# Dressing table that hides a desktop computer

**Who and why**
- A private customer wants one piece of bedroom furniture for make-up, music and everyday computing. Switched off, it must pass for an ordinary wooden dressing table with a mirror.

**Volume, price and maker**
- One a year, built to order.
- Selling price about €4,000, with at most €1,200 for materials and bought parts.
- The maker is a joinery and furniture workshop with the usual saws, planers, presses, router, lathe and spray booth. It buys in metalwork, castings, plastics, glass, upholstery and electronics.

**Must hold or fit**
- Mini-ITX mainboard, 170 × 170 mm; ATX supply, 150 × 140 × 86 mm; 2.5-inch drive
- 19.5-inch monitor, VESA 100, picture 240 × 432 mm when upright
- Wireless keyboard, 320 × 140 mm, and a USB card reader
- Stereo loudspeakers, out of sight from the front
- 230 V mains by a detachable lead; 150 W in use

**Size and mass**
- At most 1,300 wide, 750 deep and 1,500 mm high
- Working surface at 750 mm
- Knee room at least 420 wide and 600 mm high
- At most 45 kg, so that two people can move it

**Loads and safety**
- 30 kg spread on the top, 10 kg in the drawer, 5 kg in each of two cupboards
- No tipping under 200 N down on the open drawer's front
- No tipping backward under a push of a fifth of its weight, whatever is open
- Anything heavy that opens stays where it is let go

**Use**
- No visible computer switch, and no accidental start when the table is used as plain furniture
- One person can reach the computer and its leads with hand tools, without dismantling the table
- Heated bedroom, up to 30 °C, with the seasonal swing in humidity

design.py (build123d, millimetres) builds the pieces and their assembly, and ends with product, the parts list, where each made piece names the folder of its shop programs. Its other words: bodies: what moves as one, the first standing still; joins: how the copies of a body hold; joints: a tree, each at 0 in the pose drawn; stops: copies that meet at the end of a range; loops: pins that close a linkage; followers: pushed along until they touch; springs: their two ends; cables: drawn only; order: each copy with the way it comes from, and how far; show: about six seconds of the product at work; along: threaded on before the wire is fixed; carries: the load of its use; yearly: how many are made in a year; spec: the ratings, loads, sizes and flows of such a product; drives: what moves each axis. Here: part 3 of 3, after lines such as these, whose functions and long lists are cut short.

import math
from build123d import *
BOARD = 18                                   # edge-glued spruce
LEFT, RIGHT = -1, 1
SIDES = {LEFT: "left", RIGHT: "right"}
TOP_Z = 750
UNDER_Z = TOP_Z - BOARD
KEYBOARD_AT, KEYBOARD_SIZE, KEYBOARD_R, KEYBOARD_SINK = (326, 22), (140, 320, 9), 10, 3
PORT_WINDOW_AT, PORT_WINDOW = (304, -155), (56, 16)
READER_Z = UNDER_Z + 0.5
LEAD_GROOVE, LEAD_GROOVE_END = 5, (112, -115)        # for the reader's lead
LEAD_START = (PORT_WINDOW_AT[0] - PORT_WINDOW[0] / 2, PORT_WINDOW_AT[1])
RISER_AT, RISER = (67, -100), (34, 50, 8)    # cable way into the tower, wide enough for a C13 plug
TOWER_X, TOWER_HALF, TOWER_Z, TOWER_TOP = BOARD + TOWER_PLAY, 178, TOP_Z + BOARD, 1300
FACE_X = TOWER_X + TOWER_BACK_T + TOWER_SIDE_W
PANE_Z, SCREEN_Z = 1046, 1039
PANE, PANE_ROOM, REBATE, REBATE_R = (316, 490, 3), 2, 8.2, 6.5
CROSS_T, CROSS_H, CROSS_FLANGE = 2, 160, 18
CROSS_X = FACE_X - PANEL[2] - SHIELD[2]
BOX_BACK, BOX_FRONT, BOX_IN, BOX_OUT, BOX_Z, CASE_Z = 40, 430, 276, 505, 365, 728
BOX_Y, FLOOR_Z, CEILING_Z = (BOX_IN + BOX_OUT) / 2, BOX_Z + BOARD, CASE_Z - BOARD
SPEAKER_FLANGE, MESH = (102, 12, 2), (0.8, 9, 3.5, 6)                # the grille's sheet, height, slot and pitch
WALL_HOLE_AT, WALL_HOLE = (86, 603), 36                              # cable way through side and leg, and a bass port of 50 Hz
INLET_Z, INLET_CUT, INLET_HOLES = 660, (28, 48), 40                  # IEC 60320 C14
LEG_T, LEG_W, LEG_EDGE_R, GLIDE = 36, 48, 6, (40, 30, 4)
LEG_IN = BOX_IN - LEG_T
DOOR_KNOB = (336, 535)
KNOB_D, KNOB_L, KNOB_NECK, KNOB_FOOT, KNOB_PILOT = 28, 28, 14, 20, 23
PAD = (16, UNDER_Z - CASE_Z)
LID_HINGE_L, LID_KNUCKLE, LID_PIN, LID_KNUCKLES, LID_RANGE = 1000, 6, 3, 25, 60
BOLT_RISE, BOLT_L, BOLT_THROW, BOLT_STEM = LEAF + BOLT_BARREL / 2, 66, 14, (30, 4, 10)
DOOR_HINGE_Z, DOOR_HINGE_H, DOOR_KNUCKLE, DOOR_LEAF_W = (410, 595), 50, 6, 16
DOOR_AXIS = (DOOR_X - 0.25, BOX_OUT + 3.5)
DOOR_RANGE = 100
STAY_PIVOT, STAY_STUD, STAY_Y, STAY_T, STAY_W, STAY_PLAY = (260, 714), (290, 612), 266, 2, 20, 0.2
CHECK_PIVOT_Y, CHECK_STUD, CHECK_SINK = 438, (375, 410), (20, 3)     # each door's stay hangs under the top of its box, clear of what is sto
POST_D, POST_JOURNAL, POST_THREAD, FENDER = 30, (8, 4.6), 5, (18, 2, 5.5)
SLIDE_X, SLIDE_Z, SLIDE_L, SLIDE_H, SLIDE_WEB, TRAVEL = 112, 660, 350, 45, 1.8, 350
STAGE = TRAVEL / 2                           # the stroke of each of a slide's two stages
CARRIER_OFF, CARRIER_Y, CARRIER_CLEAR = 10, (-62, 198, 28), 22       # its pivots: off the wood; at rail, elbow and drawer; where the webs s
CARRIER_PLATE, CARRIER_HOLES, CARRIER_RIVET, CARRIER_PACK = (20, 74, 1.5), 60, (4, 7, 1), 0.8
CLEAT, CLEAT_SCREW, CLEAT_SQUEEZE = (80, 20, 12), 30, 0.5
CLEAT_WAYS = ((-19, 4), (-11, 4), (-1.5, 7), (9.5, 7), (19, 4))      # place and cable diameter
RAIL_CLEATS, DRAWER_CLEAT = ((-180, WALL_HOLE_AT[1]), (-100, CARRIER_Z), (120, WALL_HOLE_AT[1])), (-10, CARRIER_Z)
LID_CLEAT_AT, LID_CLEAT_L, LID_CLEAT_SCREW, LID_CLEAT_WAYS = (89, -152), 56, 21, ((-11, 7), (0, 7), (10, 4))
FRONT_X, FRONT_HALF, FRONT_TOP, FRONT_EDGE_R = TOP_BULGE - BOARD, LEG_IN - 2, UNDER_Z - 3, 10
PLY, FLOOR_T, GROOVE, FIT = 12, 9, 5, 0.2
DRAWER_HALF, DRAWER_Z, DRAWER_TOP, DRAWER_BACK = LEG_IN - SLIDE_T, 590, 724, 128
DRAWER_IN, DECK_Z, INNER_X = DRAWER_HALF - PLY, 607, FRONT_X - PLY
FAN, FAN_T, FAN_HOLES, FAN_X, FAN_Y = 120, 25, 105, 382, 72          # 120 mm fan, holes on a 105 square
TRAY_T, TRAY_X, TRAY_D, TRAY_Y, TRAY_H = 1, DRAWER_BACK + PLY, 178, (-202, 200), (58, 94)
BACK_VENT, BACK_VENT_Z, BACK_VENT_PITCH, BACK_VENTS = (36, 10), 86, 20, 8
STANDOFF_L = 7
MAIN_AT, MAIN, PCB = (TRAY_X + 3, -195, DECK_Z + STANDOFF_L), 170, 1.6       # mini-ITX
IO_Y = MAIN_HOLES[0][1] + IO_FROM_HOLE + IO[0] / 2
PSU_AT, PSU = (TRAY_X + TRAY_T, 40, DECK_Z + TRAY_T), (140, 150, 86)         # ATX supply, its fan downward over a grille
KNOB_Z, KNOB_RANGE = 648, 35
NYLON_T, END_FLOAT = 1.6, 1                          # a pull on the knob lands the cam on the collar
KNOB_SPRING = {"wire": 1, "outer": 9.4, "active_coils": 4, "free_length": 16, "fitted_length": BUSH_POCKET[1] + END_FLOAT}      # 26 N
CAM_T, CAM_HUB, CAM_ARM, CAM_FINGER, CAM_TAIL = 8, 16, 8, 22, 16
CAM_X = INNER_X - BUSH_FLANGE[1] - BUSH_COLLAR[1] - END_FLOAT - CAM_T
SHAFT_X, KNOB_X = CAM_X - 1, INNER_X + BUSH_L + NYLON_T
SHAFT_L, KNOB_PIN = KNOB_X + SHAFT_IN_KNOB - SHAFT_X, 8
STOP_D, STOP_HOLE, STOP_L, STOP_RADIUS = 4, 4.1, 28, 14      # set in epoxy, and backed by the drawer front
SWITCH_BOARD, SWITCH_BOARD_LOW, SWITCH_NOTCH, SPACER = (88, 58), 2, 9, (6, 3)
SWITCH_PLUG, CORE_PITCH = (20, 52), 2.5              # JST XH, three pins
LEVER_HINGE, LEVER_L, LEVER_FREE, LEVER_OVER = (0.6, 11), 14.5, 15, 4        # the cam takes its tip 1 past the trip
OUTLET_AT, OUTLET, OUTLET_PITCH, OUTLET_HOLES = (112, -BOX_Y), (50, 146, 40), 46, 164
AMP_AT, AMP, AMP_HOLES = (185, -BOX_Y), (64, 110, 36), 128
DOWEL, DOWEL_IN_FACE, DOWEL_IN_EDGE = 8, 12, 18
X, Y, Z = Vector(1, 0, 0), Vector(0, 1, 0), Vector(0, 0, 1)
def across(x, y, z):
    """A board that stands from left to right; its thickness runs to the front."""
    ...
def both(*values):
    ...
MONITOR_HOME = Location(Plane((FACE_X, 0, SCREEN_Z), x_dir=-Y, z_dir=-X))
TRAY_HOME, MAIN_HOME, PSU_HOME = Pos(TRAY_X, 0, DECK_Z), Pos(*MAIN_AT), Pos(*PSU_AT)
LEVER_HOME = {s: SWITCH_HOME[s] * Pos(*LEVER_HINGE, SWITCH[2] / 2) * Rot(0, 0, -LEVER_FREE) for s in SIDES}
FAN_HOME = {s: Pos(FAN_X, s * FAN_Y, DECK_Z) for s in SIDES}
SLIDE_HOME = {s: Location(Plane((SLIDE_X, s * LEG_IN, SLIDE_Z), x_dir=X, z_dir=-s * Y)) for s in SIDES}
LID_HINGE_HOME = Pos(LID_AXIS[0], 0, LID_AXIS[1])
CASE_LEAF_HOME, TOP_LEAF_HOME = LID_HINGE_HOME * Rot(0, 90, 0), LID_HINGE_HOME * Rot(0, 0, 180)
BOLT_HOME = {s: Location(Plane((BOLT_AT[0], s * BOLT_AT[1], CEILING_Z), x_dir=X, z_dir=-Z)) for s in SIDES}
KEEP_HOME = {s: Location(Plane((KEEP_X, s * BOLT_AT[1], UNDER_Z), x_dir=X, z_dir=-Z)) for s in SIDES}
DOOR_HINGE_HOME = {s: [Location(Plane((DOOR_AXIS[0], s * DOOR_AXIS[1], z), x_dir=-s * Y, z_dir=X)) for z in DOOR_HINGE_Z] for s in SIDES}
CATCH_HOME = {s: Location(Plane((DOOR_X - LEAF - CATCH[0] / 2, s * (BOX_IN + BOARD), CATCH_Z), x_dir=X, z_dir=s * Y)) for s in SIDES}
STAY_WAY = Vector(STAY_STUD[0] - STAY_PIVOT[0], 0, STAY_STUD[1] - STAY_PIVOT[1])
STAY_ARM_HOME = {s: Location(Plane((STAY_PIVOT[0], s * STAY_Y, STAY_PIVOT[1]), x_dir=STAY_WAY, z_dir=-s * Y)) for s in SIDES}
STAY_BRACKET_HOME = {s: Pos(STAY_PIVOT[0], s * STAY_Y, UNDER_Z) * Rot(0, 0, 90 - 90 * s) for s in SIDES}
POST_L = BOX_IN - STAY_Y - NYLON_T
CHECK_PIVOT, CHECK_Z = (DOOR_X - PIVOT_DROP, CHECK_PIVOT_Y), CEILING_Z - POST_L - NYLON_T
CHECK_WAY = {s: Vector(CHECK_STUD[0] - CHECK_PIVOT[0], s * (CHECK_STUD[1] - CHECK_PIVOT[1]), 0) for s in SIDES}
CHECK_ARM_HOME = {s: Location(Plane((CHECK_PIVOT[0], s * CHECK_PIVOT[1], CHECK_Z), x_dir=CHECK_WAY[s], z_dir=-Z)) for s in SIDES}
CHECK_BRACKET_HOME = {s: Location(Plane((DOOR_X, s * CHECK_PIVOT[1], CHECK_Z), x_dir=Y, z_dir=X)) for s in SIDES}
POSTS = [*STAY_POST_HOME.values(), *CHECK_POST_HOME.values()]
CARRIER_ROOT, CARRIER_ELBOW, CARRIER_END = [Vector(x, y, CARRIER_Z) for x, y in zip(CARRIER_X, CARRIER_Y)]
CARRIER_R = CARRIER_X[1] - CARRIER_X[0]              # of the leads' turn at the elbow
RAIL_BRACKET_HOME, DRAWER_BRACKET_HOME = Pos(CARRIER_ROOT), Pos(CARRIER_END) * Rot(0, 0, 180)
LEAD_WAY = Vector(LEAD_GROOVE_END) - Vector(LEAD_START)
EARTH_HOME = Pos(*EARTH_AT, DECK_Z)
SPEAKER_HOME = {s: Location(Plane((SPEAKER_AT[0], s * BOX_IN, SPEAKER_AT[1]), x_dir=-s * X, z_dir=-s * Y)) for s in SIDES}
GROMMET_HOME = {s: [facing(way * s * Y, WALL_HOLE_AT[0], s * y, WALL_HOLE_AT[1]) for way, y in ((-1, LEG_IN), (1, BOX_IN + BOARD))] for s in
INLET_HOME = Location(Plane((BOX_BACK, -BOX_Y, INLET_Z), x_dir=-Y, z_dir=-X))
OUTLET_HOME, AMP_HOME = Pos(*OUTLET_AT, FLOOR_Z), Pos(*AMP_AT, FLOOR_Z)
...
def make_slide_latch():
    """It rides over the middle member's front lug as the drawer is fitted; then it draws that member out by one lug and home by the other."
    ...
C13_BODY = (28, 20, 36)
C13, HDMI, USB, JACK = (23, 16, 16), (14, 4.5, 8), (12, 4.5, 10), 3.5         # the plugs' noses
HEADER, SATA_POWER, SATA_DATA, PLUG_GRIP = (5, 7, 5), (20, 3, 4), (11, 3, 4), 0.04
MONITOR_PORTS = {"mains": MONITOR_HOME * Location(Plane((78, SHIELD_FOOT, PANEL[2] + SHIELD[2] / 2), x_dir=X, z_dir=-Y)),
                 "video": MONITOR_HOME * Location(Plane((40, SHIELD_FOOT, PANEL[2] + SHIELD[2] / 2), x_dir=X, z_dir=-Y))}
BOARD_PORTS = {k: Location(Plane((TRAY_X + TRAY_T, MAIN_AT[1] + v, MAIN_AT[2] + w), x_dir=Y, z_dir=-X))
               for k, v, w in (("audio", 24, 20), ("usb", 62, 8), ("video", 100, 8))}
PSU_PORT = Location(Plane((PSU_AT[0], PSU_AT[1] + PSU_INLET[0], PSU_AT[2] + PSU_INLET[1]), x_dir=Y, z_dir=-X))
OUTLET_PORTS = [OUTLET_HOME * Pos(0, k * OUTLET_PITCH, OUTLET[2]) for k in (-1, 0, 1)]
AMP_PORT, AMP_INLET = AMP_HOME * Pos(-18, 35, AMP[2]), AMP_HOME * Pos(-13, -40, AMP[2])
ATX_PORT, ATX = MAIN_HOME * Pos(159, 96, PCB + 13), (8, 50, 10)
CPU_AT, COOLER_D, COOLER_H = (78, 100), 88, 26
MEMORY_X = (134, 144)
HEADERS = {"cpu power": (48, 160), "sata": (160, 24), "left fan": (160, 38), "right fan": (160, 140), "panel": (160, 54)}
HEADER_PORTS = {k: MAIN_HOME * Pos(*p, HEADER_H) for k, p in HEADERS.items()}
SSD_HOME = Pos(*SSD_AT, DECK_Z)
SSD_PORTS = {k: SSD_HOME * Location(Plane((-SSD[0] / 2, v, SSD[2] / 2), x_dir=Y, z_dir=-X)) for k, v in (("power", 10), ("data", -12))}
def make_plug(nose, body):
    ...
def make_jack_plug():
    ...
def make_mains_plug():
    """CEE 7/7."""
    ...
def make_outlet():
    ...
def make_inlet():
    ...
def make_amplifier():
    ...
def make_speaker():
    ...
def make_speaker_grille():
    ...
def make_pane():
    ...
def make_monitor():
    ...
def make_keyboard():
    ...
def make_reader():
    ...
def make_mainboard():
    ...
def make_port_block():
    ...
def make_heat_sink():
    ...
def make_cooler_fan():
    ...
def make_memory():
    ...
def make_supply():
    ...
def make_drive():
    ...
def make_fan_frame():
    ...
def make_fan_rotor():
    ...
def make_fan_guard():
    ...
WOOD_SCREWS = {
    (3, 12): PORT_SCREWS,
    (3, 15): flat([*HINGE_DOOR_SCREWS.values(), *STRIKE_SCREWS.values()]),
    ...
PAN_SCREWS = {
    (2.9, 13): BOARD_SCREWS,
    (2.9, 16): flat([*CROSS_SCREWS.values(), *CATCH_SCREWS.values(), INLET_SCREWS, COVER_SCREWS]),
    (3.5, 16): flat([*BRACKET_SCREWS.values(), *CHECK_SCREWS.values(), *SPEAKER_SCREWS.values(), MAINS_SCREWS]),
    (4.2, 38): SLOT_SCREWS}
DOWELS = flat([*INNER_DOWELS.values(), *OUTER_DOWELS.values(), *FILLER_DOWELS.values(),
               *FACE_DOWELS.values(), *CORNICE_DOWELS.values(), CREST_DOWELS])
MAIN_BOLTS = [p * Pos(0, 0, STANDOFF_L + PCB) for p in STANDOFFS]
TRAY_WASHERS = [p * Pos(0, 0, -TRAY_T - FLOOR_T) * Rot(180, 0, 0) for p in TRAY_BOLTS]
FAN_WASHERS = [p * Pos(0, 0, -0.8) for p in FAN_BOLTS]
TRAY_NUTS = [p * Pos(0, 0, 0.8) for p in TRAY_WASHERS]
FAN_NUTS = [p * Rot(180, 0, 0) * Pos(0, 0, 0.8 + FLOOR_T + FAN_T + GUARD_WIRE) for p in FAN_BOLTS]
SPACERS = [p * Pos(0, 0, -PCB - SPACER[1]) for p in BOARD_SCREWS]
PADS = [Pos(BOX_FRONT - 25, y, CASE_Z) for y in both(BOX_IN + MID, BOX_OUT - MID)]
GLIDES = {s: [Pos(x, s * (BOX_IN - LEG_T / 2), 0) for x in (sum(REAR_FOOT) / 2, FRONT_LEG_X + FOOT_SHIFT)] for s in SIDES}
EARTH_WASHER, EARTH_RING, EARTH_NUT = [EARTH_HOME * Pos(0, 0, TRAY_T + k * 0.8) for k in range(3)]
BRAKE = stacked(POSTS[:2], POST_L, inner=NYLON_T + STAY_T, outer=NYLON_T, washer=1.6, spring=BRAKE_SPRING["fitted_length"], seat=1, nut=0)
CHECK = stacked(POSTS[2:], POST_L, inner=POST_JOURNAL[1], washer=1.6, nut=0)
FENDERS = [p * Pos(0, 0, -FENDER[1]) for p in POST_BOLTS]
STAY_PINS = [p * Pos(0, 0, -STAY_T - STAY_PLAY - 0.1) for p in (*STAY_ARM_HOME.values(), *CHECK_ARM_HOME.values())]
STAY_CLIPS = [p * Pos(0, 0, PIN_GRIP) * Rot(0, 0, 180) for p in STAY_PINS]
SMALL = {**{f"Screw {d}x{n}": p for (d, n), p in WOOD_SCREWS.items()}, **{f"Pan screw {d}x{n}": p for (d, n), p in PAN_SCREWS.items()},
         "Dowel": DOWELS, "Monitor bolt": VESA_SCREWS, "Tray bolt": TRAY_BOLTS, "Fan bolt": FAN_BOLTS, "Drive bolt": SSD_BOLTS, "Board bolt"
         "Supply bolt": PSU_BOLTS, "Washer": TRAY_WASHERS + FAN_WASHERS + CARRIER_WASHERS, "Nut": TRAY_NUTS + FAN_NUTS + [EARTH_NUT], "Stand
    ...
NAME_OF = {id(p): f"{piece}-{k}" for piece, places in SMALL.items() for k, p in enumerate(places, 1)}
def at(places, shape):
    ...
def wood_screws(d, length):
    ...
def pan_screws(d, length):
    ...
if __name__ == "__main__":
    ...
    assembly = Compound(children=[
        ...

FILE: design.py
        Pos(KNOB_X + KNOB_PIN, 0, KNOB_Z - KNOB_NECK / 2) * make_spring_pin(KNOB_NECK),  # Knob pin-1
        across(KNOB_X - NYLON_T, 0, KNOB_Z) * make_disc(12, NYLON_T, 6.4),  # Thrust washer-1
        across(CAM_X + CAM_T, 0, KNOB_Z) * make_knob_spring(),  # Knob spring-1
        CASE_LEAF_HOME * make_case_leaf(),  # Case leaf-1
        TOP_LEAF_HOME * make_top_leaf(),  # Top leaf-1
        LID_HINGE_HOME * Rot(-90, 0, 0) * make_hinge_pin(LID_HINGE_L),  # Lid pin-1
        *at(flat(DOOR_HINGE_HOME.values()), make_frame_leaf()),  # Frame leaf
        *at(flat(DOOR_HINGE_HOME.values()), make_door_leaf()),  # Door leaf
        *at([Pos(p.position) for p in flat(DOOR_HINGE_HOME.values())], make_hinge_pin(DOOR_HINGE_H)),  # Door pin
        *at(CATCH_HOME.values(), make_catch()),  # Catch
        *at(flat(STRIKE_SCREWS.values()), make_strike()),  # Strike
        *at(BOLT_HOME.values(), make_bolt_plate()),  # Bolt plate
        *at(BOLT_HOME.values(), make_lid_bolt()),  # Lid bolt
        *at(KEEP_HOME.values(), make_bolt_keep()),  # Bolt keep
        RAIL_BRACKET_HOME * make_rail_bracket(),  # Rail bracket-1
        Pos(CARRIER_ROOT) * make_rear_arm(),  # Rear arm-1
        Pos(CARRIER_END) * make_front_arm(),  # Front arm-1
        DRAWER_BRACKET_HOME * make_drawer_bracket(),  # Drawer bracket-1
        *at([*STAY_BRACKET_HOME.values(), *CHECK_BRACKET_HOME.values()], make_stay_bracket()),  # Stay bracket
        *at(STAY_ARM_HOME.values(), make_stay_arm()),  # Stay arm
        *at(CHECK_ARM_HOME.values(), make_door_arm()),  # Door arm
        *at(POSTS, make_stay_post()),  # Stay post
        *at(STAY_PINS, make_stay_pin()),  # Stay pin
        *at(SLIDE_HOME.values(), make_outer_slide()),  # Outer slide
        *at(SLIDE_HOME.values(), make_middle_slide()),  # Middle slide
        *at(SLIDE_HOME.values(), make_inner_slide()),  # Inner slide
        *at(SLIDE_HOME.values(), make_slide_latch()),  # Slide latch
        across(FACE_X + REBATE - PANE[2], 0, PANE_Z) * make_pane(),  # Mirror pane-1
        MONITOR_HOME * make_monitor(),  # Monitor-1
        Pos(*KEYBOARD_AT, TOP_Z - KEYBOARD_SINK) * make_keyboard(),  # Keyboard-1
        Pos(*PORT_WINDOW_AT, READER_Z) * make_reader(),  # Card reader-1
        *at(SPEAKER_HOME.values(), make_speaker()),  # Speaker
        *at([p * Pos(0, 0, SPEAKER_FLANGE[2]) for p in SPEAKER_HOME.values()], make_speaker_grille()),  # Speaker grille
        AMP_HOME * make_amplifier(),  # Amplifier-1
        *at(SMALL["Grommet"], make_grommet()),  # Grommet
        INLET_HOME * make_inlet(),  # Mains inlet-1
        OUTLET_HOME * make_outlet(),  # Outlet strip-1
        *at(OUTLET_PORTS, make_mains_plug()),  # Mains plug
        *at([MONITOR_PORTS["mains"], PSU_PORT, AMP_INLET], make_plug(C13, C13_BODY)),  # Appliance plug
        *at([MONITOR_PORTS["video"], BOARD_PORTS["video"]], make_plug(HDMI, (20, 10, 24))),  # Video plug
        BOARD_PORTS["usb"] * make_plug(USB, (16, 7, 22)),  # USB plug-1
        *at([AMP_PORT, BOARD_PORTS["audio"]], make_jack_plug()),  # Audio plug
        ATX_PORT * make_plug(ATX, (10, 52, 9)),  # ATX plug-1
        *at(HEADER_PORTS.values(), make_plug(HEADER, (7, 9, 8))),  # Header plug
        SSD_PORTS["power"] * make_plug(SATA_POWER, (23, 6, 14)),  # Drive power plug-1
        SSD_PORTS["data"] * make_plug(SATA_DATA, (14, 6, 14)),  # Drive data plug-1
        MAIN_HOME * make_mainboard(),  # Mainboard-1
        MAIN_HOME * make_port_block(),  # Port block-1
        MAIN_HOME * Pos(*CPU_AT, 8) * make_heat_sink(),  # Heat sink-1
        MAIN_HOME * Pos(*CPU_AT, 8 + COOLER_H) * make_cooler_fan(),  # Cooler fan-1
        *at([MAIN_HOME * Pos(x, 95, 8) for x in MEMORY_X], make_memory()),  # Memory
        PSU_HOME * make_supply(),  # Power supply-1
        SSD_HOME * make_drive(),  # Solid-state drive-1
        *at(FAN_HOME.values(), make_fan_frame()),  # Fan frame
        *at(FAN_HOME.values(), make_fan_rotor()),  # Fan rotor
        *at([p * Pos(0, 0, FAN_T) for p in FAN_HOME.values()], make_fan_guard()),  # Fan guard
        *at(DOWELS, make_pin(DOWEL - 0.05, DOWEL_IN_FACE + DOWEL_IN_EDGE, -DOWEL_IN_FACE)),  # Dowel
        *wood_screws(3, 12),  # Screw 3x12
        *wood_screws(3, 15),  # Screw 3x15
        *wood_screws(3, 16),  # Screw 3x16
        *wood_screws(3, 20),  # Screw 3x20
        *wood_screws(3, 25),  # Screw 3x25
        *wood_screws(3.5, 10),  # Screw 3.5x10
        *wood_screws(3.5, 20),  # Screw 3.5x20
        *wood_screws(3.5, 25),  # Screw 3.5x25
        *wood_screws(4, 25),  # Screw 4x25
        *wood_screws(4, 40),  # Screw 4x40
        *wood_screws(4, 45),  # Screw 4x45
        *wood_screws(5, 80),  # Screw 5x80
        *pan_screws(2.9, 13),  # Pan screw 2.9x13
        *pan_screws(2.9, 16),  # Pan screw 2.9x16
        *pan_screws(3.5, 16),  # Pan screw 3.5x16
        *pan_screws(4.2, 38),  # Pan screw 4.2x38
        *at(VESA_SCREWS, make_pan_screw(4, 8, 8, 3.1)),  # Monitor bolt
        *at(TRAY_BOLTS, make_pan_screw(4, 16, 7.6, 2.2)),  # Tray bolt
        *at(CARRIER_BOLTS, make_pan_screw(4, 25, 7.6, 2.2)),  # Carrier bolt
        *at(FAN_BOLTS, make_pan_screw(4, 45, 7.6, 2.2)),  # Fan bolt
        *at(SSD_BOLTS, make_pan_screw(3, 12, 5.6, 2.4)),  # Drive bolt
        *at(MAIN_BOLTS, make_pan_screw(3, 6, 5.6, 2.4)),  # Board bolt
        *at(PSU_BOLTS, make_pan_screw(3.5, 6, 6.8, 2.4)),  # Supply bolt
        *at(SMALL["Washer"], make_disc(9, 0.8, 4.3)),  # Washer
        *at(SMALL["Nut"], make_lock_nut(4, 7, 3.2, 5)),  # Nut
        EARTH_HOME * make_disc(4, 10),  # Earth stud-1
        EARTH_WASHER * make_disc(8, 0.8, 4.3),  # Toothed washer-1
        EARTH_RING * make_ring_terminal(),  # Ring terminal-1
        *at(FENDERS, make_disc(*FENDER)),  # Fender washer
        *at(SMALL["Large washer"], make_disc(10, 1, 5.3)),  # Large washer
        *at(STAY_BOLTS, make_pan_screw(POST_THREAD, 60, 9.5, 2.75)),  # Stay bolt
        *at(CHECK_BOLTS, make_pan_screw(POST_THREAD, 40, 9.5, 2.75)),  # Door bolt
        *at(SMALL["Friction washer"], make_disc(16, NYLON_T, 8.4)),  # Friction washer
        *at(SMALL["Pressure washer"], make_disc(12, 1.6, 6.4)),  # Pressure washer
        *at(BRAKE["spring"], make_brake_spring()),  # Brake spring
        *at(SMALL["Stay nut"], make_lock_nut(POST_THREAD, 8, 4.7, 6.2)),  # Stay nut
        *at(STAY_CLIPS, make_clip()),  # Stay clip
        *at(STANDOFFS, make_disc(4.2, STANDOFF_L, 3)),  # Standoff
        *at(SPACERS, make_disc(*SPACER, 3.2)),  # Spacer
        *at(STOP_PINS, make_pin(STOP_D, STOP_L)),  # Stop pin
        *at(PADS, make_disc(*PAD)),  # Pad
        *at(SMALL["Glide"], make_pad(*GLIDE)),  # Glide
    ])


# ---- Pieces and joins

def names(places):
    return [NAME_OF[id(p)] for p in places]


def copies(piece, *numbers):
    return [f"{piece}-{n}" for n in numbers]


def put(what, way=None, travel=60):
    return {"put": what.split(", ") if isinstance(what, str) else what, **({"from": list(way), "travel": travel} if way else {})}


def drive(places, sign=1, travel=90):
    """A step for small parts, which come in along their own axes."""
    return put(names(places), [round(sign * v, 3) for v in Plane(places[0]).z_dir], travel)


def group(name, *steps):
    return {"group": name, "steps": list(steps)}


def glued(dowels, *boards):
    return [[d, b, "glue"] for d in names(dowels) for b in boards]


def tapped(home, places, d, pitch, start, end):
    return [{"male": False, "d": d, "pitch": pitch, "from": list((p * Pos(0, 0, -start)).position), "to": list((p * Pos(0, 0, -end)).position)}
        for p in within(home, places)]


GLAZE, STEEL, BLACK, WHITE = "#eee4d4 paint", "steel", "black plastic", "white plastic"
HAND = {s: name.title() for s, name in SIDES.items()}
NO = {LEFT: 1, RIGHT: 2}
BOX_PIECES = {s: {"floor": f"{HAND[s]} floor-1", "back": f"{HAND[s]} back-1", "baffle": f"Baffle-{NO[s]}", "top": f"{HAND[s]} box top-1"} for s in SIDES}
HINGE_NO = {LEFT: (1, 2), RIGHT: (3, 4)}
CARRIER = ["Rail bracket-1", "Rear arm-1", "Front arm-1", "Drawer bracket-1"]
COMPUTER = ["Mainboard-1", "Port block-1", "Heat sink-1", "Cooler fan-1", "Memory-1", "Memory-2"]
HEADER_PLUGS = copies("Header plug", *range(1, len(HEADERS) + 1))

# Material, finish and pieces
MADE = [
    ("spruce", GLAZE, "Left outer side, Right outer side, Left inner side, Right inner side, Left floor, Right floor"),
    ("spruce", GLAZE, "Left box top, Right box top, Left front leg, Right front leg, Left rear leg, Right rear leg"),
    ("spruce", GLAZE, "Front rail, Left filler, Right filler, Left door, Right door, Drawer front"),
    ("spruce", GLAZE, "Top, Rear gallery, Side gallery, Plinth, Left tower side, Right tower side, Cornice, Crest"),
    ("spruce", "black paint", "Glass strip"),
    ("plywood", GLAZE, "Left back, Right back, Hatch, Rear rail, Baffle, Tower face, Tower back"),
    ("plywood", "plywood", "Inner front, Left drawer side, Right drawer side, Drawer back, Drawer floor, Cable cleat, Lid cleat"),
    ("plywood", "plywood", "Long divider, Short divider"),
    ("beech", "white paint", "Door knob, Switch knob"),
    ("brass C260", "brass", "Port plate"),
    ("brass C360", "brass", "Bush, Stay post, Stay pin"),
    ("stainless steel 303", "stainless steel", "Shaft"),
    ("stainless steel 304", "stainless steel", "Stay bracket, Stay arm, Door arm"),
    ("spring steel", "steel", "Brake spring, Knob spring"),
    ("steel DC01", "zinc steel", "Cross plate"),
    ("aluminium 5052-H32", "aluminium", "Tray"),
    ("acetal (POM)", WHITE, "Cam"),
    ("FR4", "green plastic", "Switch board"),
    ("foam", "black foam", "Light seal")]

# Bought units, with each part's finish, material and grams
UNITS = {
    "continuous hinge 1000 x 40": {"Case leaf": ("nickel", STEEL, 270), "Top leaf": ("nickel", STEEL, 270), "Lid pin": ("nickel", STEEL, 55)},
    "butt hinge 50 x 39, loose pin": {"Frame leaf": ("white paint", STEEL, 14), "Door leaf": ("white paint", STEEL, 12), "Door pin": ("white paint", STEEL, 3)},
    "magnetic catch 15 N with strike plate": {"Catch": (WHITE, "ABS", 14), "Strike": ("zinc steel", STEEL, 2)},
    "barrel bolt 60 x 26 with friction spring and angle keep": {
        "Bolt plate": ("nickel", STEEL, 35), "Lid bolt": ("nickel", STEEL, 18), "Bolt keep": ("nickel", STEEL, 30)},
    "folding cable carrier for a travel of 350, two riveted arms with end brackets": {
        "Rail bracket": ("zinc steel", STEEL, 25), "Rear arm": ("zinc steel", STEEL, 145), "Front arm": ("zinc steel", STEEL, 100),
        "Drawer bracket": ("zinc steel", STEEL, 23)},
    "full-extension ball slide 350 x 45 x 12.7, 35 kg a pair, with slotted rear holes, end stops and closed detent": {
        "Outer slide": ("zinc steel", STEEL, 165), "Middle slide": ("zinc steel", STEEL, 150), "Inner slide": ("zinc steel", STEEL, 90),
        "Slide latch": (BLACK, "acetal (POM)", 1)},
    "hinge-lever microswitch SS-5GL, 5 A, angled board pins": {"Microswitch": (BLACK, "PBT-GF30", 1.6), "Switch lever": ("stainless steel", "stainless steel 304", 0.1)},
    "fan 120 x 25 with brushless motor, 12 V 1.8 W, 1200 rpm": {"Fan frame": (BLACK, "PBT-GF30", 90), "Fan rotor": ("dark grey plastic", "PBT-GF30", 40)},
    "wire finger guard 120": {"Fan guard": ("chrome", STEEL, 35)},
    "perforated aluminium sheet 1 mm, holes of 1 mm at 2 mm, cut to size": {"Drawer cover": ("aluminium", "aluminium", 300)},
    "mini-ITX mainboard 12 V 90 W with processor, cooler and memory": {
        "Mainboard": ("#1d4d33 plastic", "FR4", 330), "Port block": ("nickel", STEEL, 70), "Heat sink": ("aluminium", "aluminium", 200),
        "Cooler fan": (BLACK, "PBT-GF30", 50), "Memory": ("#24568c plastic", "FR4", 18)},
    "enclosed ATX power supply 230 V to 12 V, 5 V and 3.3 V, 300 W, with fan and leads": {"Power supply": ("dark grey paint", STEEL, 1400)},
    "2.5 inch SATA solid-state drive 5 V": {"Solid-state drive": ("black paint", "aluminium", 50)},
    "19.5 inch monitor 230 V 20 W, without its housing, boards under their shield": {"Monitor": ("dark grey paint", STEEL, 1750)},
    "toughened glass 316 x 490 x 3 with mirror film": {"Mirror pane": ("chrome", "glass", 1160)},
    "slim wireless keyboard": {"Keyboard": ("#f1eee6 plastic", "ABS", 330)},
    "USB card reader 5 V with lead": {"Card reader": (BLACK, "ABS", 20)},
    "full-range loudspeaker 100 mm, 8 ohm 15 W": {"Speaker": (BLACK, STEEL, 420)},
    "slotted steel grille for a 100 mm loudspeaker": {"Speaker grille": ("white paint", STEEL, 55)},
    "enclosed stereo amplifier 230 V, 2 x 10 W": {"Amplifier": ("black paint", "aluminium", 320)},
    "IEC C14 inlet 250 V 10 A with two-pole switch, T4A fuse and insulating cover": {"Mains inlet": (BLACK, "PA6-GF30 V0", 40)},
    "three-way earthed outlet strip 250 V 16 A": {"Outlet strip": (WHITE, "PC V0", 190)},
    "moulded earthed mains plug CEE 7/7": {"Mains plug": (BLACK, "PVC", 45)},
    "moulded IEC C13 plug": {"Appliance plug": (BLACK, "PVC", 25)},
    "HDMI plug": {"Video plug": (BLACK, "PVC", 8)},
    "USB A plug": {"USB plug": (BLACK, "PVC", 5)},
    "3.5 mm stereo plug": {"Audio plug": (BLACK, "PVC", 3)},
    "ATX 24-pin plug": {"ATX plug": (WHITE, "PA6", 10)},
    "keyed crimp plug for a mainboard header": {"Header plug": (WHITE, "PA6", 1)},
    "SATA power plug": {"Drive power plug": (BLACK, "PVC", 3)},
    "SATA data plug": {"Drive data plug": (BLACK, "PVC", 2)},
    "push-in cable grommet for a hole of 36": {"Grommet": ("black rubber", "rubber", 8)},
    "spring pin ISO 8752 2 x 16": {"Cam pin": ("blackened steel", "spring steel", 0.3)},
    "spring pin ISO 8752 2 x 14": {"Knob pin": ("blackened steel", "spring steel", 0.2)},
    "large washer ISO 7094 M5": {"Fender washer": ("zinc steel", STEEL, 3.6)},
    "toothed washer DIN 6798 M4": {"Toothed washer": ("zinc steel", "spring steel", 0.2)},
    "crimped ring terminal M4 for 1.5 mm2": {"Ring terminal": ("nickel", "copper", 0.8)},
    "self-adhesive cloth tape 19": {"Tape": ("black cloth", "cloth", 0.7)},
    "beech dowel 8 x 30": {"Dowel": ("beech", "beech", 1)},
    "self-adhesive felt pad 16 x 4": {"Pad": ("white felt", "felt", 0.3)},
    "self-adhesive felt glide 40 x 30 x 4": {"Glide": ("grey felt", "felt", 1.4)},
    "nylon spacer 6 x 3.2 x 3": {"Spacer": (WHITE, "PA6", 0.1)},
    "pan head screw 6-32 UNC x 6": {"Supply bolt": ("nickel", STEEL, 1)}}

STANDARD = {
    "Monitor bolt": "ISO7045 M4x8", "Tray bolt": "ISO7380 M4x16", "Fan bolt": "ISO7380 M4x45", "Drive bolt": "ISO7045 M3x12", "Board bolt": "ISO7045 M3x6",
    "Washer": "ISO7089 M4", "Nut": "ISO10511 M4", "Large washer": "ISO7089 M5", "Standoff": f"STANDOFF M3x{STANDOFF_L}", "Earth stud": "STUD M4x10",
    "Stay bolt": "ISO7380 M5x60", "Door bolt": "ISO7380 M5x40", "Friction washer": "NYLON M8", "Pressure washer": "ISO7089 M6", "Stay nut": "ISO7040 M5",
    "Carrier bolt": "ISO7380 M4x25", "Stay clip": "DIN6799 5", "Thrust washer": "NYLON M6", "Stop pin": f"ISO2338 {STOP_D}x{STOP_L}",
    **{f"Screw {d}x{n}": f"WOOD {d}x{n}" for d, n in WOOD_SCREWS},
    **{f"Pan screw {d}x{n}": f"TAPPING {d}x{n}" for d, n in PAN_SCREWS}}

PIECES = {piece: {"folder": piece.lower().replace(" ", "_"), "material": material, "finish": finish}
          for material, finish, pieces in MADE for piece in pieces.split(", ")}
PIECES |= {piece: {"bought": unit, "finish": finish, "material": material, "grams": grams}
           for unit, parts in UNITS.items() for piece, (finish, material, grams) in parts.items()}
PIECES |= {piece: {"bought": size} for piece, size in STANDARD.items()}
PIECES["Solid-state drive"]["threads"] = tapped(SSD_HOME, SSD_BOLTS, 3, 0.5, FLOOR_T, FLOOR_T + 5)
PIECES["Stay post"]["threads"] = [{"male": False, "d": POST_THREAD, "pitch": 0.8, "from": [0, 0, 0], "to": [0, 0, POST_L + POST_JOURNAL[1]]}]
PIECES["Rail bracket"]["threads"] = tapped(RAIL_BRACKET_HOME, CARRIER_WASHERS, 4, 0.7, BOARD, BOARD + 5)
PIECES["Monitor"]["threads"] = tapped(MONITOR_HOME, VESA_SCREWS, 4, 0.7, CROSS_T, 11)
PIECES["Power supply"]["threads"] = tapped(PSU_HOME, PSU_BOLTS, 3.5, 0.8, TRAY_T, 9)
PIECES["Supply bolt"]["threads"] = [{"male": True, "d": 3.5, "pitch": 0.8, "from": [0, 0, 0], "to": [0, 0, -6]}]
for piece in ("Slide latch", "Stay clip", "Cam pin", "Knob pin"):
    PIECES[piece]["flexible"] = True

PLUGGED = {
    "Outlet strip-1": copies("Mains plug", 1, 2, 3),
    "Monitor-1": ["Appliance plug-1", "Video plug-1"],
    "Power supply-1": ["Appliance plug-2"],
    "Amplifier-1": ["Appliance plug-3", "Audio plug-1"],
    "Port block-1": ["Video plug-2", "USB plug-1", "Audio plug-2"],
    "Mainboard-1": ["ATX plug-1", *HEADER_PLUGS],
    "Solid-state drive-1": ["Drive power plug-1", "Drive data plug-1"]}


def joins_of_side(s):
    hand, n = HAND[s], NO[s]
    inner, outer, tower, front, rear = (f"{hand} {piece}-1" for piece in ("inner side", "outer side", "tower side", "front leg", "rear leg"))
    return [
        *flat(glued(INNER_DOWELS[s, k], board, inner) + glued(OUTER_DOWELS[s, k], board, outer) for k, board in BOX_PIECES[s].items()),
        ["Front rail-1", front, "glue"], *glued(FILLER_DOWELS[s], f"{hand} filler-1", front),
        *glued(FACE_DOWELS[s], "Tower face-1", tower), *glued(CORNICE_DOWELS[s], "Cornice-1", tower),
        *[[leg, other, "glue"] for leg, glide in zip((rear, front), names(GLIDES[s])) for other in (glide, inner)],
        ["Rear rail-1", rear, "glue"], [f"Pad-{n}", inner, "glue"], [f"Pad-{n + 2}", outer, "glue"],
        *[[f"{hand} drawer side-1", board, "glue"] for board in ("Inner front-1", "Drawer back-1", "Drawer floor-1")],
        *[[grommet, board, "press"] for grommet, board in zip(names(GROMMET_HOME[s]), (rear, inner))],
        [f"Stop pin-{n}", "Inner front-1", "glue"], [f"Microswitch-{n}", "Switch board-1", "solder"],
        *[[f"Stay clip-{k}", f"Stay pin-{k}", "snap"] for k in (n, n + 2)]]


JOINS = [
    *joins_of_side(LEFT), *joins_of_side(RIGHT), *glued(CREST_DOWELS, "Crest-1", "Cornice-1"),
    ["Plinth-1", "Top-1", "glue"], ["Light seal-1", "Mirror pane-1", "glue"], ["Tape-1", "Top-1", "glue"], ["Keyboard-1", "Top-1", "rests"],
    ["Drawer floor-1", "Inner front-1", "glue"], ["Drawer floor-1", "Drawer back-1", "glue"], ["Bush-1", "Inner front-1", "glue"],
    *[["Long divider-1", board, "glue"] for board in ("Drawer floor-1", "Inner front-1")],
    *[["Short divider-1", board, "glue"] for board in ("Drawer floor-1", "Right drawer side-1", "Long divider-1")],
    ["Cam pin-1", "Shaft-1", "press"], ["Cam pin-1", "Cam-1", "press"], ["Knob pin-1", "Shaft-1", "press"], ["Knob pin-1", "Switch knob-1", "press"],
    ["Switch knob-1", "Shaft-1", "glue"],
    *[[post, "Tray-1", "press"] for post in (*names(STANDOFFS), "Earth stud-1")],
    *[[plug, holder, "press"] for holder, plugs in PLUGGED.items() for plug in plugs]]


# ---- Order of assembly

def post(k):
    return [drive([POSTS[k]]), drive([FENDERS[k]]), drive([POST_BOLTS[k]]), drive([(BRAKE["inner"] + CHECK["inner"])[k]])]


def stay(s):
    return [put(f"Stay arm-{NO[s]}", -s * Y, 40), put(f"Stay clip-{NO[s]}", STAY_WAY.normalized(), 20),
            *[drive([BRAKE[part][NO[s] - 1]], travel=40) for part in ("outer", "washer", "spring", "seat", "nut")]]


def cupboard(s):
    """The bolt and the stay go in through the open front; then the door is hung, and pinned to its stay."""
    n = NO[s]
    return [put(f"Bolt plate-{n}, Lid bolt-{n}", -Z), drive(BOLT_SCREWS[s]),
            put(f"Door arm-{n}", -Z, 30), *[drive([CHECK[part][n - 1]], travel=30) for part in ("washer", "nut")],
            door(s), put(f"@{SIDES[s]} door", X), put(copies("Door pin", *HINGE_NO[s]), Z, DOOR_HINGE_H + 3),
            drive([STAY_PINS[n + 1]], -1), put(f"Stay clip-{n + 2}", CHECK_WAY[s].normalized(), 20)]


def pedestal(s):
    out, n, boards = s * Y, NO[s], BOX_PIECES[s]
    mains = [put("Outlet strip-1, Amplifier-1", Z), drive(MAINS_SCREWS), put(PLUGGED["Outlet strip-1"] + PLUGGED["Amplifier-1"], Z)]
    return group(
        f"{SIDES[s]} pedestal", put(f"{HAND[s]} inner side-1"),
        put(f"{HAND[s]} front leg-1, {HAND[s]} rear leg-1", -out), drive(LEG_SCREWS[s]), drive(GLIDES[s], -1),
        *[drive([grommet]) for grommet in GROMMET_HOME[s]], *post(n - 1), put(f"Catch-{n}", out), drive(CATCH_SCREWS[s]),
        drive(flat(INNER_DOWELS[s, k] for k in BOX_JOINTS)), put(boards["floor"], out), *(mains if s == LEFT else []),
        *[put(boards[k], out) for k in ("back", "baffle", "top")],
        drive(flat(OUTER_DOWELS[s, k] for k in BOX_JOINTS), -1), put(f"{HAND[s]} outer side-1", out), *post(n + 1),
        put(f"Speaker-{n}", -out), put(f"Speaker grille-{n}", -out), drive(SPEAKER_SCREWS[s]),
        put(copies("Frame leaf", *HINGE_NO[s]), X), drive(HINGE_SIDE_SCREWS[s]))


def door(s):
    return group(
        f"{SIDES[s]} door", put(f"{HAND[s]} door-1"),
        put([*copies("Door leaf", *HINGE_NO[s]), f"Strike-{NO[s]}", f"Stay bracket-{NO[s] + 2}"], -X),
        drive(HINGE_DOOR_SCREWS[s] + STRIKE_SCREWS[s] + CHECK_SCREWS[s]),
        put(f"Door knob-{NO[s]}", X), drive(KNOB_SCREWS[s]))


TOWER = group(
    "tower", put("Tower face-1"), drive(flat(FACE_DOWELS.values())), put("Left tower side-1, Right tower side-1", -X),
    put("Mirror pane-1", -X, 90), put("Light seal-1", -X, 90),
    put("Glass strip-1, Glass strip-2", -X, 90), *[drive(STRIP_SCREWS[s], travel=40) for s in SIDES],
    put("Monitor-1", -X, 90), put("Cross plate-1", -X), drive(VESA_SCREWS), *[drive(CROSS_SCREWS[s], travel=30) for s in SIDES],
    put("Appliance plug-1, Video plug-1", -Z, 160),
    drive(flat(CORNICE_DOWELS.values()), -1), put("Cornice-1", Z), drive(CREST_DOWELS), put("Crest-1", Z))
LID = group(
    "lid", put("Top-1"), put("Rear gallery-1", Z), drive(REAR_GALLERY_SCREWS),
    put("Side gallery-1, Side gallery-2", Z), drive(SIDE_GALLERY_SCREWS), drive(SLOT_WASHERS), drive(SLOT_SCREWS),
    put("Plinth-1", Z, 130), TOWER, put("@tower", Z, 130), drive(TOWER_SCREWS),
    put("Tower back-1", Y, 2 * TOWER_HALF + 4), drive(TOWER_BACK_SCREWS),
    put("Card reader-1", Z), put("Port plate-1", Z), drive(PORT_SCREWS), put("Tape-1, Lid cleat-1", -Z), drive(LID_CLEAT_SCREWS),
    put("Top leaf-1, Case leaf-1, Lid pin-1", -Z), drive(LID_TOP_SCREWS), put("Bolt keep-1, Bolt keep-2", -Z), drive(flat(KEEP_SCREWS.values())),
    put("Stay bracket-1, Stay bracket-2", -Z), drive(flat(BRACKET_SCREWS.values())), *[drive([pin], -1, 20) for pin in STAY_PINS[:2]])
SPINDLE = group("spindle", put("Shaft-1"), put("Switch knob-1", X), put("Knob pin-1", Z, 30), put("Thrust washer-1", -X))
SWITCHES = group("switches", put("Switch board-1"), put([*copies("Microswitch", 1, 2), *copies("Switch lever", 1, 2)], -X))
TRAY = group("tray", put("Tray-1"), drive(STANDOFFS, -1), put("Earth stud-1", -Z), put("Power supply-1", X), drive(PSU_BOLTS))
DRAWER = group(
    "drawer", put("Drawer floor-1"), put("Inner front-1", X), put("Drawer back-1", Z), put("Left drawer side-1", -Y), put("Right drawer side-1", Y),
    put("Drawer front-1", X), drive(FRONT_SCREWS), put("Long divider-1", Z, 130), put("Short divider-1", Z, 130), put("Bush-1", -X), drive(STOP_PINS),
    drive(SPACERS), SWITCHES, put("@switches", -X), drive(BOARD_SCREWS),
    SPINDLE, put("@spindle", X, 70), put("Knob spring-1", -X), put("Cam-1", -X), {"put": ["Cam pin-1"], "path": [[0, 55, 0], [0, 0, 120]]},
    *[step for s in SIDES for step in (put(f"Inner slide-{NO[s]}, Slide latch-{NO[s]}", s * Y), drive(SLIDE_DRAWER_SCREWS[s]))],
    TRAY, {"put": ["@tray"], "path": [[6, 0, 0], [0, 0, 130]]}, drive(TRAY_BOLTS), drive(TRAY_WASHERS), drive(TRAY_NUTS),
    put("Toothed washer-1", Z, 130), put("Ring terminal-1", Z, 130), drive([EARTH_NUT]),
    put(COMPUTER, Z, 130), drive(MAIN_BOLTS), put(PLUGGED["Mainboard-1"], Z, 120),
    put("Solid-state drive-1", Z, 130), drive(SSD_BOLTS), {"put": PLUGGED["Solid-state drive-1"], "path": [[-6, 0, 0], [0, 0, 130]]},
    put([*copies("Fan frame", 1, 2), *copies("Fan rotor", 1, 2)], Z, 130), put("Fan guard-1, Fan guard-2", Z, 130),
    drive(FAN_WASHERS), drive(FAN_BOLTS), drive(FAN_NUTS),
    put(PLUGGED["Power supply-1"] + PLUGGED["Port block-1"], -X),
    put("Cable cleat-4", -X), drive(DRAWER_CLEAT_SCREWS), put(CARRIER, -X), drive(CARRIER_SCREWS),
    put("Drawer cover-1", Z), drive(COVER_SCREWS))

ORDER = [
    pedestal(LEFT), put("@left pedestal"), put("Front rail-1", Y),
    pedestal(RIGHT), put("@right pedestal", Y), put("Rear rail-1", -X), drive(RAIL_SCREWS),
    drive(flat(FILLER_DOWELS.values())), put("Left filler-1, Right filler-1", X),
    put("Mains inlet-1", -X), drive(INLET_SCREWS), put("Hatch-1", -X), drive(HATCH_SCREWS), drive(PADS),
    *cupboard(LEFT), *cupboard(RIGHT),
    LID, {**put("@lid", Z, 350), "aside": dict.fromkeys(copies("Lid bolt", 1, 2), [BOLT_THROW, 0, 0])}, drive(LID_CASE_SCREWS), *stay(LEFT), *stay(RIGHT),
    *[step for s in SIDES for step in (put(f"Outer slide-{NO[s]}, Middle slide-{NO[s]}", -s * Y), drive(SLIDE_LEG_SCREWS[s]))],
    put(copies("Cable cleat", 1, 2, 3), X), drive(RAIL_CLEAT_SCREWS),
    DRAWER, put("@drawer", X, TRAVEL + 110), drive(CARRIER_WASHERS), drive(CARRIER_BOLTS),
    put("Keyboard-1", Z)]


# ---- Bodies and joints

def members(step):
    return [c for s in step["steps"] for c in members(s)] if "group" in step else [c for c in step["put"] if c[0] != "@"]


def joint(name, kind, on, spot, axis, moves=None, **more):
    return {"name": name, "type": kind, "on": on, "moves": moves or name, "at": list(spot), "axis": list(axis), **more}


PAIRED = {"stay": "Stay arm", "door stay": "Door arm", "runner": "Middle slide", "bolt": "Lid bolt", "lever": "Switch lever", "fan": "Fan rotor"}
MOVING = {
    "knob": ["Shaft-1", "Switch knob-1", "Knob pin-1", "Cam-1", "Cam pin-1"],
    "rear arm": ["Rear arm-1"], "front arm": ["Front arm-1"],
    **{f"{SIDES[s]} {body}": [f"{piece}-{NO[s]}"] for s in SIDES for body, piece in PAIRED.items()},
    **{f"{SIDES[s]} door": [*members(door(s)), f"Stay pin-{NO[s] + 2}", f"Stay clip-{NO[s] + 2}"] for s in SIDES}}
ELSEWHERE = [*flat(MOVING.values()), "Case leaf-1", "Lid pin-1", "Rail bracket-1"]
BODIES = {
    "case": [],
    "top": [c for c in members(LID) if c not in ELSEWHERE] + ["Keyboard-1", *copies("Stay clip", 1, 2)],
    "drawer": [c for c in members(DRAWER) if c not in ELSEWHERE],
    **MOVING}
STAGES, BOLTS, DOORS = ("left runner", "right runner", "drawer"), ("left bolt", "right bolt"), ("left door", "right door")
JOINTS = [
    # The bolts lock the top. Drawn back, they let it tilt; its weight pulls it shut below 30 degrees and open above, and the stays' brakes,
    # 110 N against 64 N at most, hold it wherever it is let go
    *[joint(f"{SIDES[s]} bolt", "slide", "case", (BOLT_HOME[s] * Pos(0, 0, BOLT_RISE)).position, X, range=[0, BOLT_THROW]) for s in SIDES],
    joint("tilt", "hinge", "case", LID_HINGE_HOME.position, (0, -1, 0), "top", range=[0, LID_RANGE], after=dict.fromkeys(BOLTS, BOLT_THROW),
          holds_by=["Friction washer-1", "Stay arm-1"]),
    # The drawer runs out 350 in two stages. It rides on both runners, and is listed on the left one
    joint("left runner", "slide", "case", SLIDE_HOME[LEFT].position, X, range=[0, STAGE], after={"drawer": 0}),
    joint("right runner", "slide", "case", SLIDE_HOME[RIGHT].position, X, range=[0, STAGE], after={"left runner": STAGE, "drawer": 0}),
    joint("drawer", "slide", "left runner", (SLIDE_X, 0, SLIDE_Z), X, range=[0, STAGE], after={"left runner": STAGE, "right runner": STAGE}),
    joint("rear arm", "hinge", "case", CARRIER_ROOT, Z),
    joint("front arm", "hinge", "rear arm", CARRIER_ELBOW, Z),
    joint("knob", "hinge", "drawer", (FRONT_X, 0, KNOB_Z), X, range=[-KNOB_RANGE, KNOB_RANGE], holds_by=["Thrust washer-1", "Switch knob-1"]),
    *[joint(f"{SIDES[s]} door", "hinge", "case", (DOOR_AXIS[0], s * DOOR_AXIS[1], DOOR_KNOB[1]), (0, 0, s),
            range=[0, DOOR_RANGE], holds_by=[f"Catch-{NO[s]}", f"Strike-{NO[s]}"]) for s in SIDES],
    *[joint(f"{SIDES[s]} stay", "hinge", "top", STAY_ARM_HOME[s].position, Y) for s in SIDES],
    *[joint(f"{SIDES[s]} door stay", "hinge", f"{SIDES[s]} door", CHECK_ARM_HOME[s].position, Z) for s in SIDES],
    *[joint(f"{SIDES[s]} lever", "hinge", "drawer", LEVER_HOME[s].position, (-1, 0, 0), range=[0, LEVER_FREE + LEVER_OVER + 0.7]) for s in SIDES],
    *[joint(f"{SIDES[s]} fan", "hinge", "drawer", FAN_HOME[s].position, Z) for s in SIDES]]


# ---- Cables

def lead(d, finish, *points):
    return {"d": d, "finish": finish, "through": [[body, list(spot), list(Vector(way).normalized())] for body, spot, way in points]}


def out_of(port, length):
    """Where a lead leaves its plug."""
    return tuple((port * Pos(0, 0, length)).position)


def rail_way(cleat, k):
    (u, d), (y, z) = CLEAT_WAYS[k], RAIL_CLEATS[cleat]
    return [("case", (BOX_BACK + BOARD + (d - CLEAT_SQUEEZE) / 2, y + v, z + u), Y) for v in both(CLEAT[1] / 2)]


def rising(k):
    """Through the rail's first cleat, and up the rail toward the carrier's."""
    (u, d), (low, high) = CLEAT_WAYS[k], RAIL_CLEATS[:2]
    return [*rail_way(0, k), ("case", (BOX_BACK + BOARD + d / 2, (low[0] + high[0] - u) / 2, (low[1] + high[1] + u) / 2), (0, 0.2, 1))]


def lid_way(k):
    """To the left through the top's cleat."""
    u, d = LID_CLEAT_WAYS[k]
    return [("top", (LID_CLEAT_AT[0] + u, LID_CLEAT_AT[1] - v, UNDER_Z - (d - CLEAT_SQUEEZE) / 2), -Y) for v in both(CLEAT[1] / 2)]


def carried(k):
    """From the rail's cleat along both arms of the carrier to the drawer's cleat."""
    u, d = CLEAT_WAYS[k]
    root, elbow, end = [p + CARRIER_PACK * u * Z for p in (CARRIER_ROOT, CARRIER_ELBOW, CARRIER_END)]
    turn = [(arm, elbow + CARRIER_R * (Y.rotate(Axis.Z, a) - Y), X.rotate(Axis.Z, a))
            for arm, a in (("rear arm", 90), ("rear arm", 45), ("front arm", -45), ("front arm", -90))]
    return [*rail_way(1, k), ("rear arm", root + CARRIER_CLEAR * Y, Y), *turn, ("front arm", end + CARRIER_CLEAR * Y, -Y),
            *[("drawer", (DRAWER_BACK - (d - CLEAT_SQUEEZE) / 2, DRAWER_CLEAT[0] - v, DRAWER_CLEAT[1] + u), -Y) for v in both(CLEAT[1] / 2)]]


def wall_way(s, u, v):
    """From left to right through a box's side and its rear leg."""
    return [("case", (WALL_HOLE_AT[0] + u, y, WALL_HOLE_AT[1] + v), Y) for y in sorted((s * LEG_IN, s * (BOX_IN + BOARD)))]


def riser_way(y, x):
    return [("top", (CROSS_X + 15, y + 8, TOWER_Z + 36), (0.1, -0.3, -1)), ("top", (RISER_AT[0] - 4, y, TOP_Z + 4), -Z),
            ("top", (x, y - 24, UNDER_Z - 4), (0.3, -1, 0))]


def backward(points):
    return [(body, spot, -Vector(way)) for body, spot, way in reversed(points)]


def header(name, aside=0):
    return "drawer", out_of(HEADER_PORTS[name] * Pos(0, aside), 8), -Z


def from_supply(v, w):
    return "drawer", (PSU_AT[0] + PSU[0] + 3, PSU_AT[1] + 28 + v, PSU_AT[2] + 56 + w), X


def switch_core(k):
    return "drawer", (INNER_X - SPACER[1] - PCB - 4, k * CORE_PITCH - SWITCH_PLUG[0], KNOB_Z + SWITCH_PLUG[1]), -X


def speaker_tags(s):
    return "case", (SPEAKER_HOME[s] * Pos(0, -39, -24)).position, -s * Y


AMP_TOP, EARTH_VENT = FLOOR_Z + AMP[2], MAIN_AT[1] + IO_Y + 1.5 * BACK_VENT_PITCH
SHEATH, GROOVE_Z = "black rubber", UNDER_Z + LEAD_GROOVE / 2
# Mains, 230 V 4 A: fused inlet, whose switch cuts everything > outlet strip > power supply (1.5 A), monitor (0.2 A), amplifier (0.2 A).
#   Each has its earth in its lead. The tray has an earth wire and a stud of its own; the cross plate is shut in, and earthed by the monitor's screws.
# 12 V 18 A, 5 V 15 A, 3.3 V 15 A and 5 V standby 2 A: power supply > mainboard (24-pin and 4-pin leads) and drive.
# 12 V 0.15 A: a fan header of the mainboard, led by its temperature sensors > each fan. 5 V 0.1 A: USB > card reader.
# 5 V standby 50 mA: pin 9 of the 24-pin plug > switch board. Its microcontroller waits for left, right, left and right within 5 s;
#   then a transistor closes the mainboard's power pins for about half a second.
# Video: mainboard > monitor. Sound: mainboard > amplifier > both speakers (1.1 A).
CABLES = [
    # Inlet to outlet strip
    lead(8, "white rubber", ("case", (BOX_BACK + 34, -BOX_Y, INLET_Z), X), ("case", (112, -BOX_Y - 35, INLET_Z - 25), (0, -1, -1)),
         ("case", (92, -BOX_Y - 78, 520), (-0.2, -0.1, -1)), ("case", (64, -BOX_Y - 42, 424), (0, 0.7, -0.9)),
         ("case", (OUTLET_AT[0] - OUTLET[0] / 2, -BOX_Y - 18, 403), X)),
    # Mains to the power supply, the monitor and the amplifier
    lead(7, SHEATH, ("case", out_of(OUTLET_PORTS[2], 36), Z), ("case", (90, -338, 560), (-0.2, 0.1, 1)), *wall_way(LEFT, -7, -3),
         *rising(2), *carried(2), ("drawer", (108, -46, 649), (-0.7, 0, -0.8)),
         ("drawer", (92, -16, 627), Y), ("drawer", (81, 130, 628), Y), ("drawer", out_of(PSU_PORT, C13_BODY[2]), X)),
    lead(7, SHEATH, ("case", out_of(OUTLET_PORTS[1], 36), Z), ("case", (92, -365, 570), (-0.2, 0.5, 1)), *wall_way(LEFT, -5, 5),
         *rail_way(0, 3), ("case", (76, -147, 634), (0.5, 0, 1)), ("case", (78, -174, 660), (-0.1, -1, 0.1)),
         ("case", (75, -214, 696), Z), *backward(riser_way(RISER_AT[1] + 2, 74) + lid_way(0)),
         ("top", out_of(MONITOR_PORTS["mains"], C13_BODY[2]), Z)),
    lead(5, SHEATH, ("case", out_of(OUTLET_PORTS[0], 36), Z), ("case", (142, -433, 490), X), ("case", out_of(AMP_INLET, C13_BODY[2]), -Z)),
    # Earth wire from the inlet to the tray's stud
    lead(4, "green rubber", ("case", (BOX_BACK + 34, -BOX_Y, INLET_Z - 12), X), ("case", (96, -360, 634), (0, 1, -0.5)), *wall_way(LEFT, 0, 12),
         *rising(4), *carried(4), ("drawer", (112, -54, 698), (-0.1, -1, 0.2)),
         *[("drawer", (x, EARTH_VENT, 702), X) for x in (DRAWER_BACK, TRAY_X)], ("drawer", (166, -30, 672), (0.1, 1, -1)),
         ("drawer", (174, 2, 628), (0.5, 0.5, -1)), ("drawer", tuple((EARTH_RING * Pos(-18, 0, 2.6)).position), X)),
    # Monitor, card reader and amplifier to the mainboard
    lead(7, SHEATH, ("top", out_of(MONITOR_PORTS["video"], 24), -Z), *riser_way(RISER_AT[1] + 15, 80), *lid_way(1),
         ("case", (89, -204, 702), -Z), ("case", (87, -174, 676), (-0.2, 1, 0)), *carried(3),
         ("drawer", (102, -70, 674), (-0.8, -1, -0.5)), ("drawer", (92, -93, 645), -Z), ("drawer", out_of(BOARD_PORTS["video"], 24), X)),
    lead(4, "grey rubber", *[("top", tuple(Vector(*LEAD_START, GROOVE_Z) + k * LEAD_WAY), LEAD_WAY) for k in (0, 0.85)],
         ("top", (112, -117, UNDER_Z - 4), (-1, -0.3, 0)), *lid_way(2), ("case", (99, -204, 688), -Z), ("case", (93, -160, 645), (-0.2, 1, 0)),
         *carried(0), ("drawer", (119, -96, 652), (-0.4, -1, 0)), ("drawer", (103, -130, 637), (0, -0.3, -1)),
         ("drawer", out_of(BOARD_PORTS["usb"], 22), X)),
    lead(4, SHEATH, ("case", out_of(AMP_PORT, 20), Z), ("case", (125, -345, 555), (-0.7, 0.3, 1)), *wall_way(LEFT, 4, -7),
         *rising(1), *carried(1), ("drawer", (116, -128, 665), (-0.2, -1, 0)),
         ("drawer", (105, -168, 649), (0, -0.3, -1)), ("drawer", out_of(BOARD_PORTS["audio"], 20), X)),
    # Twin leads to the speakers
    lead(4, "red rubber", ("case", (AMP_AT[0] + 14, AMP_AT[1] + 32, AMP_TOP + 8), Z), ("case", (184, -352, 492), (-0.3, 0.4, 1)), speaker_tags(LEFT)),
    lead(4, "red rubber", ("case", (AMP_AT[0] + 14, AMP_AT[1] + 42, AMP_TOP + 8), Z), ("case", (190, -335, 470), (-0.7, 0.1, 1)),
         ("case", (115, -332, 552), (-0.7, 0.2, 1)), *wall_way(LEFT, -2, -12), *rail_way(0, 0), *rail_way(2, 0), *wall_way(RIGHT, -6, -8),
         ("case", (140, 345, 545), (1, 0, -1)), speaker_tags(RIGHT)),
    # The power supply's own leads: mainboard, processor and drive
    lead(11, SHEATH, from_supply(-6, 0), ("drawer", (320, 26, 680), -Y), ("drawer", (304, -62, 682), -Y), ("drawer", out_of(ATX_PORT, 9), -Z)),
    lead(5, "yellow rubber", from_supply(4, 8), ("drawer", (312, 45, 696), (0, -1, 0.3)), ("drawer", (270, 5, 690), (-1, -0.3, -0.1)),
         ("drawer", (205, -22, 665), (-1, -0.5, -0.6)), header("cpu power")),
    lead(4, SHEATH, from_supply(6, -7), ("drawer", (330, 30, 660), -Y), ("drawer", (330, -120, 655), -Y),
         ("drawer", (323, -158, 630), (0, -0.5, -1)), ("drawer", out_of(SSD_PORTS["power"], 14), X)),
    # Drive and fans to their headers; the switch board's standby core to the 24-pin plug, its other two to the power pins
    lead(3, "red rubber", ("drawer", out_of(SSD_PORTS["data"], 14), -X), ("drawer", (325, -187, 628), Z),
         ("drawer", (314, -179, 648), (-1, 0.6, 0)), header("sata")),
    *[lead(3, SHEATH, ("drawer", (FAN_X - FAN / 2, s * (FAN_Y + 35), DECK_Z + 20), -X), ("drawer", (309, s * (FAN_Y + 25), DECK_Z + 44), (0, -1, 0.4)),
           header(f"{SIDES[s]} fan")) for s in SIDES],
    lead(1.4, "purple rubber", switch_core(-1), ("drawer", (350, -84, 676), (-1, -0.3, -0.3)),
         ("drawer", out_of(ATX_PORT * Pos(0, 14), 9), -Z)),
    *[lead(1.4, f"{colour} rubber", switch_core(k), ("drawer", (350, k * CORE_PITCH - 110, 680), (-1, -0.8, -0.3)), header("panel", k * CORE_PITCH))
      for k, colour in ((0, "black"), (1, "blue"))]]

product = {
    "name": "Dressing-table computer", "yearly": 1, "pieces": PIECES, "bodies": BODIES, "joins": JOINS, "joints": JOINTS,
    "stops": [
        {"joint": "tilt", "at": 0, "between": ["Top-1", "Pad-1"]},
        {"joint": "tilt", "at": LID_RANGE, "between": ["Stay arm-1", "Stay post-1"]},
        *[{"joint": f"{SIDES[s]} bolt", "at": end, "between": [f"Lid bolt-{NO[s]}", f"Bolt plate-{NO[s]}"]} for s in SIDES for end in (0, BOLT_THROW)],
        *[{"joint": f"{SIDES[s]} runner", "at": end, "between": [f"Middle slide-{NO[s]}", f"Outer slide-{NO[s]}"]} for s in SIDES for end in (0, STAGE)],
        *[{"joint": "drawer", "at": end, "between": ["Slide latch-1", "Middle slide-1"]} for end in (0, STAGE)],
        *[{"joint": "knob", "at": s * KNOB_RANGE, "between": ["Cam-1", f"Stop pin-{NO[s]}"]} for s in SIDES],
        *[{"joint": f"{SIDES[s]} door", "at": 0, "between": [f"Strike-{NO[s]}", f"Catch-{NO[s]}"]} for s in SIDES],
        *[{"joint": f"{SIDES[s]} door", "at": DOOR_RANGE, "between": [f"Door arm-{NO[s]}", f"Stay post-{NO[s] + 2}"]} for s in SIDES]],
    "loops": [
        {"between": ["front arm", "drawer"], "at": list(CARRIER_END), "axis": [0, 0, 1]},
        *[{"between": [f"{SIDES[s]} stay", "case"], "type": "slot", "at": [STAY_STUD[0], s * STAY_Y, STAY_STUD[1]],
           "axis": [0, 1, 0], "along": list(STAY_WAY.normalized())} for s in SIDES],
        *[{"between": [f"{SIDES[s]} door stay", "case"], "type": "slot", "at": [CHECK_STUD[0], s * CHECK_STUD[1], CHECK_Z],
           "axis": [0, 0, 1], "along": list(CHECK_WAY[s].normalized())} for s in SIDES]],
    "followers": [{"joint": f"{SIDES[s]} lever", "between": [f"Switch lever-{NO[s]}", "Cam-1"], "toward": -1} for s in SIDES],
    "springs": [
        {"copy": "Knob spring-1", "from": ["knob", [CAM_X + CAM_T, 0, KNOB_Z]], "to": ["drawer", [CAM_X + CAM_T + KNOB_SPRING["fitted_length"], 0, KNOB_Z]]},
        *[{"copy": f"Brake spring-{k + 1}", "from": ["case", list(BRAKE["spring"][k].position)], "to": ["case", list(BRAKE["seat"][k].position)]} for k in range(2)]],
    "drives": [{"joint": f"{SIDES[s]} fan", "by": [f"Fan frame-{NO[s]}", f"Fan rotor-{NO[s]}"], "rated": 0.005, "peak": 0.01, "speed": 7200} for s in SIDES],
    "cables": CABLES, "order": ORDER,
    "show": [
        {"move": {"knob": KNOB_RANGE}, "seconds": 0.4},
        {"move": {"knob": -KNOB_RANGE}, "seconds": 0.6},
        {"move": {"knob": KNOB_RANGE}, "seconds": 0.6},
        {"move": {"knob": -KNOB_RANGE}, "seconds": 0.6},
        {"move": {"knob": 0}, "seconds": 0.3},
        {"move": {**dict.fromkeys(STAGES, STAGE), **dict.fromkeys(DOORS, DOOR_RANGE), "left fan": 720, "right fan": 720}, "seconds": 1.4},
        {"move": {**dict.fromkeys(STAGES, 0), **dict.fromkeys(BOLTS, BOLT_THROW), "left fan": 1440, "right fan": 1440}, "seconds": 1.1},
        {"move": {"tilt": LID_RANGE, "left fan": 2160, "right fan": 2160}, "seconds": 1.4},
        {"move": {"tilt": 0, "left fan": 2880, "right fan": 2880}, "seconds": 1.2},
        {"move": dict.fromkeys(BOLTS, 0), "seconds": 0.2},
        {"move": dict.fromkeys(DOORS, 0), "seconds": 0.7}],
    "carries": [{"on": ["Top-1"], "newtons": 300}, {"on": ["Drawer floor-1"], "newtons": 100},
                {"on": ["Left floor-1"], "newtons": 50}, {"on": ["Right floor-1"], "newtons": 50}],
    "spec": {"size": [653, 1150, 1356], "grams": 38400, "volts": 230, "watts": 150, "mates": [["Cross plate-1", "VESA 100"]]}}
